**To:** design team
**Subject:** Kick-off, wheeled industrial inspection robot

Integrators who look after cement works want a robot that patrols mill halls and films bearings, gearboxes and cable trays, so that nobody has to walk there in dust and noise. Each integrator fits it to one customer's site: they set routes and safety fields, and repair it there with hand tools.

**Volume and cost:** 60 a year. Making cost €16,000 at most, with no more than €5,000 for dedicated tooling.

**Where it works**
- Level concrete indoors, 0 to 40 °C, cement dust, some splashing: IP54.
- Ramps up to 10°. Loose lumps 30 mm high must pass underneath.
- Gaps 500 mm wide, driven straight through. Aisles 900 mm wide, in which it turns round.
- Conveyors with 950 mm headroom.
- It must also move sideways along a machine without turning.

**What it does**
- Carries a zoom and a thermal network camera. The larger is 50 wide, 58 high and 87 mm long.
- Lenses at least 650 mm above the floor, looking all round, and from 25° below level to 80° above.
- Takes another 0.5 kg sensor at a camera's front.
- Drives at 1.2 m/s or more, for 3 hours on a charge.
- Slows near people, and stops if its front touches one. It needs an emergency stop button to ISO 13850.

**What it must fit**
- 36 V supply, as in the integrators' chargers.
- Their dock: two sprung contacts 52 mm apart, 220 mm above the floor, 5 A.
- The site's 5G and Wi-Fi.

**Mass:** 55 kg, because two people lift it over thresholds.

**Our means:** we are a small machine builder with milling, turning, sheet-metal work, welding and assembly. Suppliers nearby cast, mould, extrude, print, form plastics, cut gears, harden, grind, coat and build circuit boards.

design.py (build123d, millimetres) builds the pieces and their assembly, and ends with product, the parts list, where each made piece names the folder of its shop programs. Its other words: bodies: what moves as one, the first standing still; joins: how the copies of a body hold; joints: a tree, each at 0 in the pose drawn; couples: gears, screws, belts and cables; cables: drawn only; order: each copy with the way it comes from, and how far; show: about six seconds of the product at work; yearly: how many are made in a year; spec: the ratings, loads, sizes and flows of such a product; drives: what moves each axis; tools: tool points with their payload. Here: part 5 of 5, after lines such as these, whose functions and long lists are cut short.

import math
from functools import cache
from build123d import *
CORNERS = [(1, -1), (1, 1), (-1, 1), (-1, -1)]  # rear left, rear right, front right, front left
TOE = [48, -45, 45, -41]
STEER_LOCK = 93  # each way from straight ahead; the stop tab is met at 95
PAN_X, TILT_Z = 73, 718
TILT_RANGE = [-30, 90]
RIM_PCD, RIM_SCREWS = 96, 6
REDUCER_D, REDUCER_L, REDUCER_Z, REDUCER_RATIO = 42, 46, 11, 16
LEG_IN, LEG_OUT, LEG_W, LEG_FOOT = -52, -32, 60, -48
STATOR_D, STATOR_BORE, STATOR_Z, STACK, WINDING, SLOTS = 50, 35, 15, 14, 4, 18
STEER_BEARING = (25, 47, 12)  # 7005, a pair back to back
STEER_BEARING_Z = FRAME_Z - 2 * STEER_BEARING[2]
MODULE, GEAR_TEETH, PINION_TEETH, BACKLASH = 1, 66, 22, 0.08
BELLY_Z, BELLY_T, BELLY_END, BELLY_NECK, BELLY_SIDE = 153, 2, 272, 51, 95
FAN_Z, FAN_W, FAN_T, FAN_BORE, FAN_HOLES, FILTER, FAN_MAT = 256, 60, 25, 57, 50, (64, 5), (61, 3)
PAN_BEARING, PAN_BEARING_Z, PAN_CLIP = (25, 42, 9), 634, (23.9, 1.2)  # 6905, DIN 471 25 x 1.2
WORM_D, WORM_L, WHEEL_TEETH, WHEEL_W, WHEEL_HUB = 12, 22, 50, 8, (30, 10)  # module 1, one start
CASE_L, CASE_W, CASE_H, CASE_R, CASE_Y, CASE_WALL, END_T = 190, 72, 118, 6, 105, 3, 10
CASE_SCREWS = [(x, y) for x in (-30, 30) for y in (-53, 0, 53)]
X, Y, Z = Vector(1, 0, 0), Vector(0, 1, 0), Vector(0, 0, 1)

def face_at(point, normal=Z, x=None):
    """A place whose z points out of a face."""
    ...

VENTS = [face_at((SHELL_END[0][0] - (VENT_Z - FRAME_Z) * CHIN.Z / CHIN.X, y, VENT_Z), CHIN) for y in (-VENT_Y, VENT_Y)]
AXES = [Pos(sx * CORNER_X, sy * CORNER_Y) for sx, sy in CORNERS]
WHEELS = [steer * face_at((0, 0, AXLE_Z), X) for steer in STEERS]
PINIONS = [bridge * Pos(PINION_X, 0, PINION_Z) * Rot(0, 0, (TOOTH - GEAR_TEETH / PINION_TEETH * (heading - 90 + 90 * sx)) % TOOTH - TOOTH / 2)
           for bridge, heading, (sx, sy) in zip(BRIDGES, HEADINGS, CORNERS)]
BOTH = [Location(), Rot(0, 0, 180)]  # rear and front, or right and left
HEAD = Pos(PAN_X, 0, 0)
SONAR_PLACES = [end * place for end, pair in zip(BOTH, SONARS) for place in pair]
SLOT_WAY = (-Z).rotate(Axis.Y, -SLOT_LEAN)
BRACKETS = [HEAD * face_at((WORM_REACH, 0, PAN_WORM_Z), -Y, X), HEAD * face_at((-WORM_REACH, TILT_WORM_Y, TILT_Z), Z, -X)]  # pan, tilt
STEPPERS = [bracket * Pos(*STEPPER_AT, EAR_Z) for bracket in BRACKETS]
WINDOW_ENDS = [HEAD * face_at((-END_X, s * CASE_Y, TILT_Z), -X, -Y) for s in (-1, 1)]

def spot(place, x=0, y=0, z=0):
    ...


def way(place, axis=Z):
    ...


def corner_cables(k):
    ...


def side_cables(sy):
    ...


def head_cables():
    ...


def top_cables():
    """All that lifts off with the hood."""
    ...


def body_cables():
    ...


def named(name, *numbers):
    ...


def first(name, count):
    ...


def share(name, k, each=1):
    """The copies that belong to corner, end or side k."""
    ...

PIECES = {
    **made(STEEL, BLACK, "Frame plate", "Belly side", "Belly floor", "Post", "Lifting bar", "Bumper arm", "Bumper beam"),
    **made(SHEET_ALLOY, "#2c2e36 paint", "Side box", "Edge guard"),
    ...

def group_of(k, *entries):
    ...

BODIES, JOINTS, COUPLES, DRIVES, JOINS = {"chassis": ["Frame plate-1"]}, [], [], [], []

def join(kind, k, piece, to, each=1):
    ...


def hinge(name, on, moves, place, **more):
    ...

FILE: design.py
for k, toe in enumerate(TOE):
    n = k + 1
    BODIES[f"carrier {n}"] = group_of(
        k, "Carrier", "Kingpin", "Kingpin bush", "Kingpin liner", ("Kingpin bearing inner", 2), "Kingpin dowel", ("Kingpin screw", 4), "Gear key", "Steering gear", "Lock nut", "Steering encoder ring", "Encoder set screw", "Wheel spindle",
        "Reducer housing", ("Reducer screw", 4), ("Hub bearing inner", 2), "Inner spacer", "Hub circlip", "Motor housing", ("Motor bearing outer", 2), "Stator", "Windings", "Hall board",
        "Wave washer", "Motor shield", "Brake", "Motor encoder", ("Brake screw", 3), "Motor cover", ("Tie screw", 4), "Motor gland", "Signal plug", ("Motor screw", 4))
    BODIES[f"wheel {n}"] = group_of(k, "Hub", "Tyre", "Wheel dish", "Hub seal", ("Hub bearing outer", 2), "Outer spacer", "Drive flange", "Reducer output", ("Flange screw", 4),
                                    ("Rim screw", RIM_SCREWS), "Hub cap", "Cap screw")
    BODIES[f"rotor {n}"] = group_of(k, "Rotor shaft", "Rotor", ("Motor bearing inner", 2), "Reducer input", "Brake disc", "Encoder magnet")
    BODIES[f"pinion {n}"] = group_of(k, "Steering pinion", "Servo shaft", "Pinion screw")
    hinge(f"steer {n}", "chassis", f"carrier {n}", AXES[k] * Pos(0, 0, STEER_BEARING_Z + STEER_BEARING[2]), range=[-STEER_LOCK - toe, STEER_LOCK - toe])
    hinge(f"pinion {n}", "chassis", f"pinion {n}", PINIONS[k])
    hinge(f"wheel {n}", f"carrier {n}", f"wheel {n}", WHEELS[k])
    hinge(f"rotor {n}", f"carrier {n}", f"rotor {n}", WHEELS[k] * Pos(0, 0, LEG_IN - STATOR_Z))
    COUPLES += [{"follows": f"pinion {n}", "drive": f"steer {n}", "ratio": -GEAR_TEETH / PINION_TEETH, "between": [f"Steering pinion-{n}", f"Steering gear-{n}"]},
                {"follows": f"rotor {n}", "drive": f"wheel {n}", "ratio": REDUCER_RATIO, "between": [f"Reducer input-{n}", f"Reducer output-{n}"], "unit": True}]
    DRIVES += [{"joint": f"steer {n}", "by": [f"Steering servo-{n}", f"Servo shaft-{n}"], "rated": 7, "peak": 14, "speed": 180},  # 2.5 N m x 3 x 0.95
               {"joint": f"wheel {n}", "by": [f"Stator-{n}", f"Rotor-{n}"], "rated": 6, "peak": 15, "speed": 860, "brake": True}]  # 0.42 N m x 16 x 0.9; 1.5 m/s
    for piece, to, each in (("Kingpin seal", "Corner block", 1), ("Kingpin bearing outer", "Corner block", 2), ("Kingpin bearing inner", "Kingpin", 2), ("Block dowel", "Corner block", 2),
                            ("Kingpin dowel", "Carrier", 1), ("Gear key", "Kingpin", 1), ("Kingpin bush", "Kingpin", 1), ("Kingpin liner", "Kingpin", 1), ("Hub seal", "Hub", 1), ("Hub bearing outer", "Hub", 2),
                            ("Hub bearing inner", "Wheel spindle", 2), ("Tyre", "Hub", 1), ("Motor bearing inner", "Rotor shaft", 2)):
        join("press", k, piece, to, each)
    JOINS.append([f"Motor bearing outer-{2 * n - 1}", f"Motor housing-{n}", "press"])
    for piece, to in (("Stator", "Motor housing"), ("Rotor", "Rotor shaft"), ("Encoder magnet", "Rotor shaft")):  # retaining compound
        join("glue", k, piece, to)
    join("weld", k, "Post", "Frame plate-1")
    join("press", k, "Strap nut", "Battery strap-1")
    join("press", k, "Hood plug", "Hood-1")
    join("glue", k, "Lid gasket", "Ribbed lid")  # its back is self-adhesive

END_SHELLS = ["Rear shell-1", "Front shell-1"]
BODIES["head"] = [
    "Head floor-1", *first("Pan bearing outer", 2), "Seal retainer-1", "Pan seal-1", *first("Retainer screw", 3), "Slip ring rotor-1", "Slip ring driver-1", *first("Driver screw", 2),
    *first("Worm bracket", 2), *first("Worm bearing outer", 4), *first("Worm shim", 4), *first("Stepper", 2), *first("Stepper screw", 8), *first("Belt", 2), *first("Thrust plate", 4), *first("Thrust screw", 8), *first("Bracket screw", 4),
    "Left cheek-1", "Right cheek-1", *first("Cheek screw", 4), *first("Cheek dowel", 2),
    *first("Tilt bearing outer", 2), *first("Tilt seal", 2), *first("Head spacer", 3), "Head board-1", *first("Head board screw", 3), *first("Cover seal", 2), "Head cover-1", *first("Cover screw", 4)]
BODIES["cameras"] = [
    "Tilt shaft-1", "Worm wheel-2", "Wheel screw-2", "Glass window-1", "Germanium window-1", "Zoom camera-1", "Thermal camera-1", *first("End screw", 4 * len(CASE_SCREWS)), *first("Case gasket", 4),
    *[copy for k in (0, 1) for copy in group_of(k, "Tilt bearing inner", "Coupling", ("Coupling screw", 4), "Coupling set screw", "Tilt stop pin", "Camera case", "Window end", "Outlet plug", "Rear end", "Camera sled",
                                                ("Sled screw", 2), ("Camera screw", 2))]]
hinge("pan", "chassis", "head", HEAD * Pos(0, 0, PAN_BEARING_Z + PAN_BEARING[2]))
hinge("tilt", "head", "cameras", HEAD * face_at((0, 0, TILT_Z), Y), range=TILT_RANGE)
for k, (axis, cheek_copy, speed) in enumerate((("pan", "Left cheek-1", 60), ("tilt", "Right cheek-1", 40))):
    n = k + 1
    BODIES[f"{axis} worm"] = group_of(k, "Worm", ("Worm bearing inner", 2), "Worm pulley", "Pulley screw")
    BODIES[f"{axis} motor"] = [f"Stepper shaft-{n}", f"Motor pulley-{n}", f"Pulley screw-{n + 2}"]
    hinge(f"{axis} worm", "head", f"{axis} worm", BRACKETS[k])
    hinge(f"{axis} motor", "head", f"{axis} motor", STEPPERS[k])
    COUPLES += [{"follows": f"{axis} worm", "drive": axis, "ratio": -WHEEL_TEETH, "between": [f"Worm-{n}", f"Worm wheel-{n}"]},
                {"follows": f"{axis} motor", "drive": f"{axis} worm", "between": [f"Motor pulley-{n}", f"Worm pulley-{n}"], "belt": f"Belt-{n}"}]
    DRIVES.append({"joint": axis, "by": [f"Stepper-{n}", f"Stepper shaft-{n}"], "rated": 2.4, "peak": 4, "speed": speed})  # 0.06 N m at speed x 2 x 50 x 0.4; the worm is hardened, runs in gear grease and locks itself
    join("press", k, "Worm bearing outer", "Worm bracket", 2)
    join("press", k, "Worm bearing inner", "Worm", 2)
    for piece, to in (("Pan bearing outer", "Head floor-1"), ("Pan bearing inner", "Pan spindle-1"), ("Tilt bearing outer", cheek_copy), ("Tilt seal", cheek_copy),
                      ("Tilt bearing inner", "Tilt shaft-1"), ("Cheek dowel", "Head floor-1"), ("Tilt stop pin", "Coupling"), ("Belly nut", "Belly floor-1")):
        join("press", k, piece, to)
    join("press", k, "Contact stud", "Charge contact", 2)
    for piece, to in (("Belly side", "Frame plate-1"), ("Belly side", "Belly floor-1"), ("Bumper arm", "Belly floor-1"), ("Lifting bar", "Frame plate-1")):  # MAG stitch welds; the seams are sealed before coating
        join("weld", k, piece, to)
    for piece, to in (("Side shell", END_SHELLS[0]), ("Side shell", END_SHELLS[1]), ("Edge guard", END_SHELLS[k]), ("Lamp lens", END_SHELLS[k]),
                      ("Battery pad", ("Belly floor-1", "Battery strap-1")[k]), ("Aerial cap", "Aerial tube"), ("Frame seal", "Frame plate-1"), ("Tongue seal", "Frame plate-1"), ("Cover seal", cheek_copy),
                      ("Filter mat", END_SHELLS[1])):
        join("glue", k, piece, to)
    join("press", k, "Lid insert", END_SHELLS[k], 4)
    join("press", k, "Lamp insert", END_SHELLS[k], 2)
    JOINS += [[copy, END_SHELLS[1 - k], "press"] for copy in share("Shell insert", k, 2)] + [[copy, f"Side shell-{2 - k}", "press"] for copy in named("Shell insert", 5 + k, 7 + k)]
JOINS += [[copy, "Frame plate-1", "snap"] for copy in first("Grommet", 2)] + [["Mast grommet-1", "Mast plate-1", "snap"]]
JOINS += [["Contact base-1", copy, "glue"] for copy in ("Belly floor-1", *first("Charge contact", 2))]  # besides screws and nuts, all are bedded in adhesive sealant
JOINS += [["Nose grommet-1", "Belly floor-1", "snap"], ["Belly floor-1", "Frame plate-1", "weld"], ["Safety edge-1", "Bumper beam-1", "glue"],
          ["Hood seal-1", END_SHELLS[0], "glue"], ["Stop plate-1", "Hood-1", "glue"], ["Pan seal-1", "Seal retainer-1", "press"], ["Glass window-1", "Window end-1", "glue"], ["Germanium window-1", "Window end-2", "glue"]]


# ---------------------------------------------------------------- order of assembly
def put(what, direction=None, travel=60, **more):
    return {"put": [what] if isinstance(what, str) else what, **({"from": list(direction), "travel": travel} if direction is not None else {}), **more}


def in_turn(*steps):
    return [s for step in steps for s in (step if isinstance(step, list) else [step])]


def built(name, direction, travel, *steps):
    """Steps done aside as a group, which is then put in."""
    return [{"group": name, "steps": in_turn(*steps)}, put(f"@{name}", direction, travel)]


def rings(name, n):
    return [f"{name} outer-{n}", f"{name} inner-{n}"]


def corner_steps(k):
    n, out = k + 1, Vector(way(WHEELS[k]))
    one = lambda *entries: group_of(k, *entries)
    motor = built(
        f"motor {n}", -out, 40, put(one("Motor housing")), put(rings("Motor bearing", 2 * n - 1), -out), put(one("Stator", "Windings", "Hall board"), -out),
        built(f"rotor {n}", -out, 70, put(one("Rotor shaft")), put(one("Rotor"), -out, 70)),
        built(f"shield {n}", -out, 50, put(one("Motor shield")), put(one("Wave washer"), out, 15), put(rings("Motor bearing", 2 * n), out, 15)),
        put(one("Brake", "Brake disc"), -out, 40), put(one("Encoder magnet"), -out, 15), put(one("Motor encoder"), -out, 15), put(one(("Brake screw", 3)), -out, 45),
        built(f"cover {n}", -out, 50, put(one("Motor cover")), put(one("Signal plug"), Z, 15)), put(one(("Tie screw", 4)), -out, 65), put(one("Motor gland"), Z, 15))
    wheel = built(
        f"wheel {n}", out, 70, put(one("Wheel spindle")), put(one("Reducer housing", "Reducer input", "Reducer output"), -out, 75), put(one(("Reducer screw", 4)), out, 30),
        built(f"hub {n}", out, 60, put(one("Hub")), put(one("Hub seal"), -out, 15), put(rings("Hub bearing", 2 * n - 1), out, 30), put(one("Outer spacer"), out, 25),
              put(one("Inner spacer"), out, 25), put(rings("Hub bearing", 2 * n), out, 15)),
        put(one("Hub circlip"), out, 25), put(one("Drive flange"), out, 20), put(one("Tyre"), out, 60),  # what follows comes off again to change the tyre
        put(one("Wheel dish"), out, 40), put(one(("Rim screw", RIM_SCREWS)), -out, 40), put(one(("Flange screw", 4)), out, 20), put(one("Hub cap"), out, 15), put(one("Cap screw"), out, 15))
    corner = built(
        f"corner {n}", -Z, 220, put(one("Carrier")), put(one("Kingpin dowel"), Z, 15), put(one("Kingpin"), Z, 15), put(one(("Kingpin screw", 4)), Z, 110),
        built(f"block {n}", Z, 110, put(one("Corner block")), put(one("Kingpin seal"), Z, 40), put(rings("Kingpin bearing", 2 * n - 1), Z, 40), put(rings("Kingpin bearing", 2 * n), Z, 30),
              put(one(("Block dowel", 2)), Z, 20), put(one("Stop tab"), -Z, 15), put(one(("Tab screw", 2)), -Z, 40)),
        put(one("Gear key"), out, 20), wheel, motor, put(one(("Motor screw", 4)), -out, 120), put(one("Kingpin bush"), Z, 100), put(one("Kingpin liner"), Z, 100))
    bridge = built(
        f"bridge {n}", Z, 45, put(one("Steering bridge")), put(one("Steering servo", "Servo shaft"), Z, 35), put(one(("Servo screw", 4)), -Z, 40), put(one("Steering pinion"), -Z, 30),
        put(one("Pinion screw"), way(PINIONS[k], -X), 30))
    return [*corner, put(one("Steering gear"), Z, 55), put(one("Lock nut"), Z, 40), *bridge, put(one(("Bridge screw", 4)), Z, 55),
            put(one("Steering encoder", "Steering encoder ring"), Z, 25), put(one(("Encoder screw", 2)), Z, 25), put(one("Encoder set screw"), -Y * CORNERS[k][1], 15)]

def end_steps(k):
    out, chin, facing = X * (1 - 2 * k), Vector(way(BOTH[k] * VENTS[0])), Vector(way(SONAR_PLACES[2 * k]))
    aerials = [put(first("Aerial gasket", 2), Z, 15), *[put(group_of(j, "Aerial base", "Aerial tube", "Aerial cap"), Z, 20) for j in (0, 1)], put(first("Aerial nut", 2), -Z, 20)]
    service = [put(named("Button gasket", 3, 4), Z, 15), put(["Release button-1", "Service socket-1"], Z, 40), put(named("Panel nut", 3, 4), -Z, 40), put(first("Filter mat", 2), -chin, 15)]
    return built(
        ("rear shell", "front shell")[k], out, 30, put(END_SHELLS[k]), put(share("Shell insert", 1 - k, 2), -Z, 15), put(share("Lid insert", k, 4), Z, 15), put(share("Lamp insert", k, 2), -out, 20),
        put(share("Lamp lens", k), out, 15), put(share("Edge guard", k), (out + Z * 0.4).normalized(), 15), put(share("Lamp board", k), -out, 20), put(share("Lamp screw", k, 2), -out, 20),
        put(share("Sonar gasket", k, 2), facing, 15), put(share("Sonar", k, 2), facing, 35), put(share("Sonar nut", k, 2), -facing, 30), (aerials, service)[k])


def worm_steps(k):
    """The wheel is there first. The worm is shimmed in its bracket, pushed into its throat, set to its backlash and clamped; then the motor goes on."""
    n, along, inward, above = k + 1, *[Vector(way(BRACKETS[k], axis)) for axis in (Z, -X, Y)]
    one = lambda *entries: group_of(k, *entries)
    return in_turn(
        built(f"worm drive {n}", -inward, 40, put(one("Worm bracket")), put(one("Worm"), along, 70), put(rings("Worm bearing", 2 * n - 1), along, 30), put(rings("Worm bearing", 2 * n), -along, 20),
              [put(share(piece, j, each), side, 25) for j, side in ((2 * k, along), (2 * k + 1, -along)) for piece, each in (("Worm shim", 1), ("Thrust plate", 1), ("Thrust screw", 2))]),
        put(one(("Bracket screw", 2)), above, 50), put(one("Stepper", "Stepper shaft"), -along, 30), put(one(("Stepper screw", 4)), along, 25), put(one("Worm pulley", "Motor pulley"), along, 25),
        put(named("Pulley screw", n, n + 2), inward, 15), put(one("Belt"), in_place="wound"))


def camera_steps(k):
    out = Y * (2 * k - 1)
    one = lambda *entries: group_of(k, *entries)
    return built(
        f"camera {k + 1}", out, 30, put(one("Camera case")), built(f"coupling {k + 1}", -out, 20, put(one("Coupling")), put(one("Tilt stop pin"), -out, 15)),
        put(one(("Coupling screw", 4)), -out, 25), put(one("Case gasket"), -X, 15),
        built(f"optics {k + 1}", -X, 100, put(one("Window end")), put(("Glass window-1", "Germanium window-1")[k], -X, 15), put(one("Outlet plug"), -X, 15), put(one("Camera sled"), X, 20), put(one(("Sled screw", 2)), X, 20),
              put(("Zoom camera-1", "Thermal camera-1")[k], X, 30), put(one(("Camera screw", 2)), -Z, 25)),
        put(share("End screw", k, len(CASE_SCREWS)), -X, 25)) + [  # the camera is plugged in through the open rear end
        put(one("Coupling set screw"), SLOT_WAY, 70), put(share("Case gasket", k + 2), X, 15), put(one("Rear end"), X, 15), put(share("End screw", k + 2, len(CASE_SCREWS)), X, 25)]


HEAD_STEPS = in_turn(
    put("Base gasket-1", Z, 15), put("Head plug-1", Z, 80),  # on the slip ring's lead, and reached through the pedestal's top
    built("neck", Z, 30, put("Pan base-1"), put("Pan spindle-1", Z, 20), put(first("Pan spindle screw", 4), Z, 25), put(["Slip ring-1", "Slip ring rotor-1"], -Z, 55),
          put(first("Slip ring screw", 3), -Z, 30)),
    put(first("Base washer", 4), Z, 45), put(first("Base screw", 4), Z, 55),
    built("floor", Z, 60, put("Head floor-1"), put(rings("Pan bearing", 2), -Z, 30), put(rings("Pan bearing", 1), -Z, 30),
          built("retainer", -Z, 20, put("Seal retainer-1"), put("Pan seal-1", -Z, 15)), put(first("Retainer screw", 3), -Z, 25),
          *[put(share("Cheek dowel", k), Y * (2 * k - 1), 15) for k in (0, 1)]),
    put("Pan circlip-1", Z, 35), put("Worm wheel-1", Z, 25), put("Wheel screw-1", Y, 50), put("Slip ring driver-1", Z, 80), put(first("Driver screw", 2), Z, 30), worm_steps(0),
    built("right cheek", Y, 110, put("Right cheek-1"), put(rings("Tilt bearing", 2), -Y, 15),
          built("shaft", -Y, 40, put("Tilt shaft-1"), put("Worm wheel-2", Y, 60), put("Wheel screw-2", SLOT_WAY, 20)), worm_steps(1)),
    put(share("Cheek screw", 1, 2), Y, 25),
    built("left cheek", -Y, 45, put("Left cheek-1"), put(rings("Tilt bearing", 1), Y, 15), put(first("Head spacer", 3), Y, 15), put("Head board-1", Y, 15),
          put(first("Head board screw", 3), Y, 20)),
    put(share("Cheek screw", 0, 2), -Y, 25),
    put("Tilt seal-1", -Y, 30), put("Tilt seal-2", Y, 30),  # over a fitting sleeve; until now their bores let a tube bear on the inner rings while the shaft was pressed in
    put(first("Cover seal", 2), Z, 120), put("Head cover-1", Z, 150), put(share("Cover screw", 0, 2), -X, 15), put(share("Cover screw", 1, 2), X, 15), camera_steps(0), camera_steps(1))

ORDER = [
    put("Frame plate-1"), put(first("Post", 4), Z, 15), put(first("Lifting bar", 2), Z, 15), put(first("Belly side", 2), -Z, 20), *built("belly floor", -Z, 150, put("Belly floor-1"), put(first("Belly nut", 2), -X, 15)),
    put(first("Bumper arm", 2), -X, 20), put(first("Frame seal", 2), Z, 15), put(first("Tongue seal", 2), Z, 15), put(first("Grommet", 2), Z, 15), put("Nose grommet-1", -X, 15),
    put("Fan-1", path=[[BELLY_END - FAN_W, 0, 0], [0, 0, 100]]), put(["Fan filter-1", "Fan mat-1", "Fan grille-1"], -X, 15), put(first("Fan screw", 4), -X, 20),
    put("Bumper beam-1", -X, 40), put(first("Bumper screw", 2), -X, 20), put("Safety edge-1", -X, 20),
    *built("contacts", X, 20, put("Contact base-1"), *[built(f"contact {k + 1}", X, 20, put(share("Charge contact", k)), put(share("Contact stud", k, 2), X, 20)) for k in (0, 1)], put(first("Contact nut", 4), -X, 20),
           put(first("Ring terminal", 2), -X, 20), put(first("Terminal nut", 2), -X, 20)),
    put(first("Contact screw", 2), X, 15), put(["Contactor-1", "Converter-1"], -Z, 30), put(first("Pod screw", 4), -Z, 20), put(first("Side box", 2), -Z, 70), put(first("Box screw", 8), -Z, 20),
    *[step for k in range(4) for step in corner_steps(k)],
    put([*first("Driver", 4), "Fuse block-1", "Safety relay-1"], Z, 140), put(first("Unit screw", 22), Z, 75),
    put(first("Control spacer", 4), Z, 50), put("Control board-1", Z, 50), put(first("Control screw", 4), Z, 40),
    *built("shell", Z, 320, put(first("Side shell", 2)), put(named("Shell insert", 5, 6, 7, 8), -Z, 15), end_steps(0), end_steps(1)), put(first("Shell screw", 8), -Z, 20),
    *[step for k in range(4) for step in built(f"lid {k + 1}", Z, 15, put(share("Ribbed lid", k)), put(share("Lid gasket", k), -Z, 15))],
    put(first("Lid screw", 8), Z, 20), put("Hood seal-1", Z, 100),
    put("Battery pad-1", Z, 380), put("Battery-1", Z, 380),  # battery and strap go in through the hatch, as they do in service
    *built("strap", Z, 240, put("Battery strap-1"), put(first("Strap nut", 4), -Z, 15), put("Battery pad-2", -Z, 50), put("Computer-1", Z, 15), put(first("Computer screw", 4), Z, 50)),
    put(first("Strap screw", 4), Z, 220),
    *built("top", Z, 170, put("Mast plate-1"), put("Mast grommet-1", Z, 15), put(first("Pillar", 4), Z, 15), put(first("Pillar screw", 4), -Z, 25), put("Router-1", -Z, 15),
           put(first("Router screw", 4), -Z, 15), put("Head socket-1", Z, 25), put("Panel nut-5", -Z, 20), put("Mast connector-1", -Z, 15), put(first("Connector screw", 2), -Z, 50),
           built("hood", Z, 170, put("Hood-1"), put("Lidar gasket-1", Z, 15), put("Lidar-1", Z, 15), put(first("Lidar screw", 3), -Z, 20), put(first("Stub gasket", 2), Z, 15),
                 put(first("Stub aerial", 2), Z, 20), put(first("Stub nut", 2), -Z, 20), put("Stop plate-1", X, 15), put(first("Button gasket", 2), X, 15),
                 put(["Power button-1", "Button lens-1", "Stop button-1", "Stop button head-1"], X, 40), put(first("Panel nut", 2), -X, 40)),
           put(first("Hood screw", 4), Z, 20), put("Pedestal gasket-1", Z, 80),
           put("Pedestal-1", Z, 80),
           put(first("Pedestal screw", 4), Z, 75)),
    put(first("Post screw", 4), Z, 25), put(first("Hood plug", 4), Z, 15),  # these four screws and the mast connector free hood, pedestal and head as one, and open the way to battery, fuses and plugs
    *HEAD_STEPS]

STRAIGHT = {f"steer {k + 1}": -toe for k, toe in enumerate(TOE)}
SIDEWAYS = {f"steer {k + 1}": math.copysign(90, toe) - toe for k, toe in enumerate(TOE)}

product = {
    "name": "Four-wheel-steered inspection robot",
    "yearly": 60,
    "pieces": PIECES,
    "bodies": BODIES,
    "joins": JOINS,
    "joints": JOINTS,
    "couples": COUPLES,
    "drives": DRIVES,
    "tools": [{"on": "Window end-1", "at": list(spot(WINDOW_ENDS[0], 0, 0, END_T)), "payload_kg": 0.5}],  # it carries only its cameras; this allows for one more sensor
    # 36 V rail: the battery (20 Ah, 60 A peak) -> 40 A main fuse -> contactor (80 A), all in single cores of 6 mm2 -> fuse block -> four two-axis drivers, 15 A fuses and 1.5 mm2;
    # 16 A in all when climbing, 53 A for a second. The control board charges the drivers' capacitors through 100 ohm before it lets the contactor close.
    # The power button wakes the battery, and the control board holds it awake until the computer has shut down. The battery reports charge, current, heat and the dock by CAN;
    # the charge contacts (5 A) are dead until the dock feeds them.
    # 24 V rail: the converter (6 A) -> fuse block -> computer 1 A, fan 0.1 A; by the mast connector the router 0.4 A, lidar 0.2 A, and head logic and cameras 0.5 A;
    # and the control board 2.8 A, on a 4 A fuse, which passes it to the safety relay, the four brakes (1.2 A), the head's motors (0.7 A), the drivers' logic, the contactor's coil and the lamps.
    # 5 V rails: on the control board for its controller, CAN and the four sonars; on the head board; in each driver for the encoders.
    # Each corner's driver: wheel motor 4.4 A, 11 A peak, with its Hall sensors (orange cable, up the kingpin); its encoder and 24 V brake (black cable beside it);
    # steering servo 2.5 A, 5 A peak, with its encoder; the kingpin's absolute encoder. A purple cable takes CAN, 24 V and the stop lines to the rear driver and on to the front one, on each side.
    # Head board: two stepper drivers, 0.8 A a phase, and the steppers' encoders. Each camera, the lidar and the computer have their own Ethernet port on the router, and the head board its RS-485 port.
    # Stop circuit: both contacts of the stop button, the safety edge, the lidar's two field outputs and the contactor's mirror contact go to the safety relay. Its RUN contact opens at once:
    # the head's motors lose their supply, and the wheels brake by their motors, in 0.35 s from full speed, while the steering holds. Its SAFE contact opens 0.5 s later: torque off, contactor, brakes.
    # The drivers are set to brake each wheel with 7 A (12 N m) at most, so the trailing wheels stay down in any direction of travel, downhill too.
    # With anything within 1 m of the lidar, CREEP limits the wheels to 0.3 m/s, from which they stop within 16 mm, inside the edge's travel; the front sonars slow it for lower things.
    # After the edge has stopped it, the relay allows 3 s of creeping backward; the stop button allows nothing. While the release button is held, the brakes open, fed by the battery or the service socket.
    # The main and charge leads are single cores; each other cable holds all the cores of its unit, out and return, and is drawn as one strand without its ties and service loop
    "cables": [c for k in range(4) for c in corner_cables(k)] + side_cables(-1) + side_cables(1) + body_cables() + top_cables() + head_cables(),
    "order": ORDER,
    "show": [
        {"move": {**{f"wheel {n}": 360 for n in range(1, 5)}, "pan": -40}, "seconds": 1.5},
        {"move": {**STRAIGHT, "tilt": 60}, "seconds": 1.2},
        {"move": {**{f"wheel {k + 1}": 360 - 360 * sy for k, (sx, sy) in enumerate(CORNERS)}, "pan": 150, "tilt": -20}, "seconds": 2},
        {"light": True, "seconds": 0.5},
        {"move": {**SIDEWAYS, "pan": 0, "tilt": 0}, "seconds": 1.5}],
    "spec": {"grams": 55000, "volts": 36, "ip": 54},
}
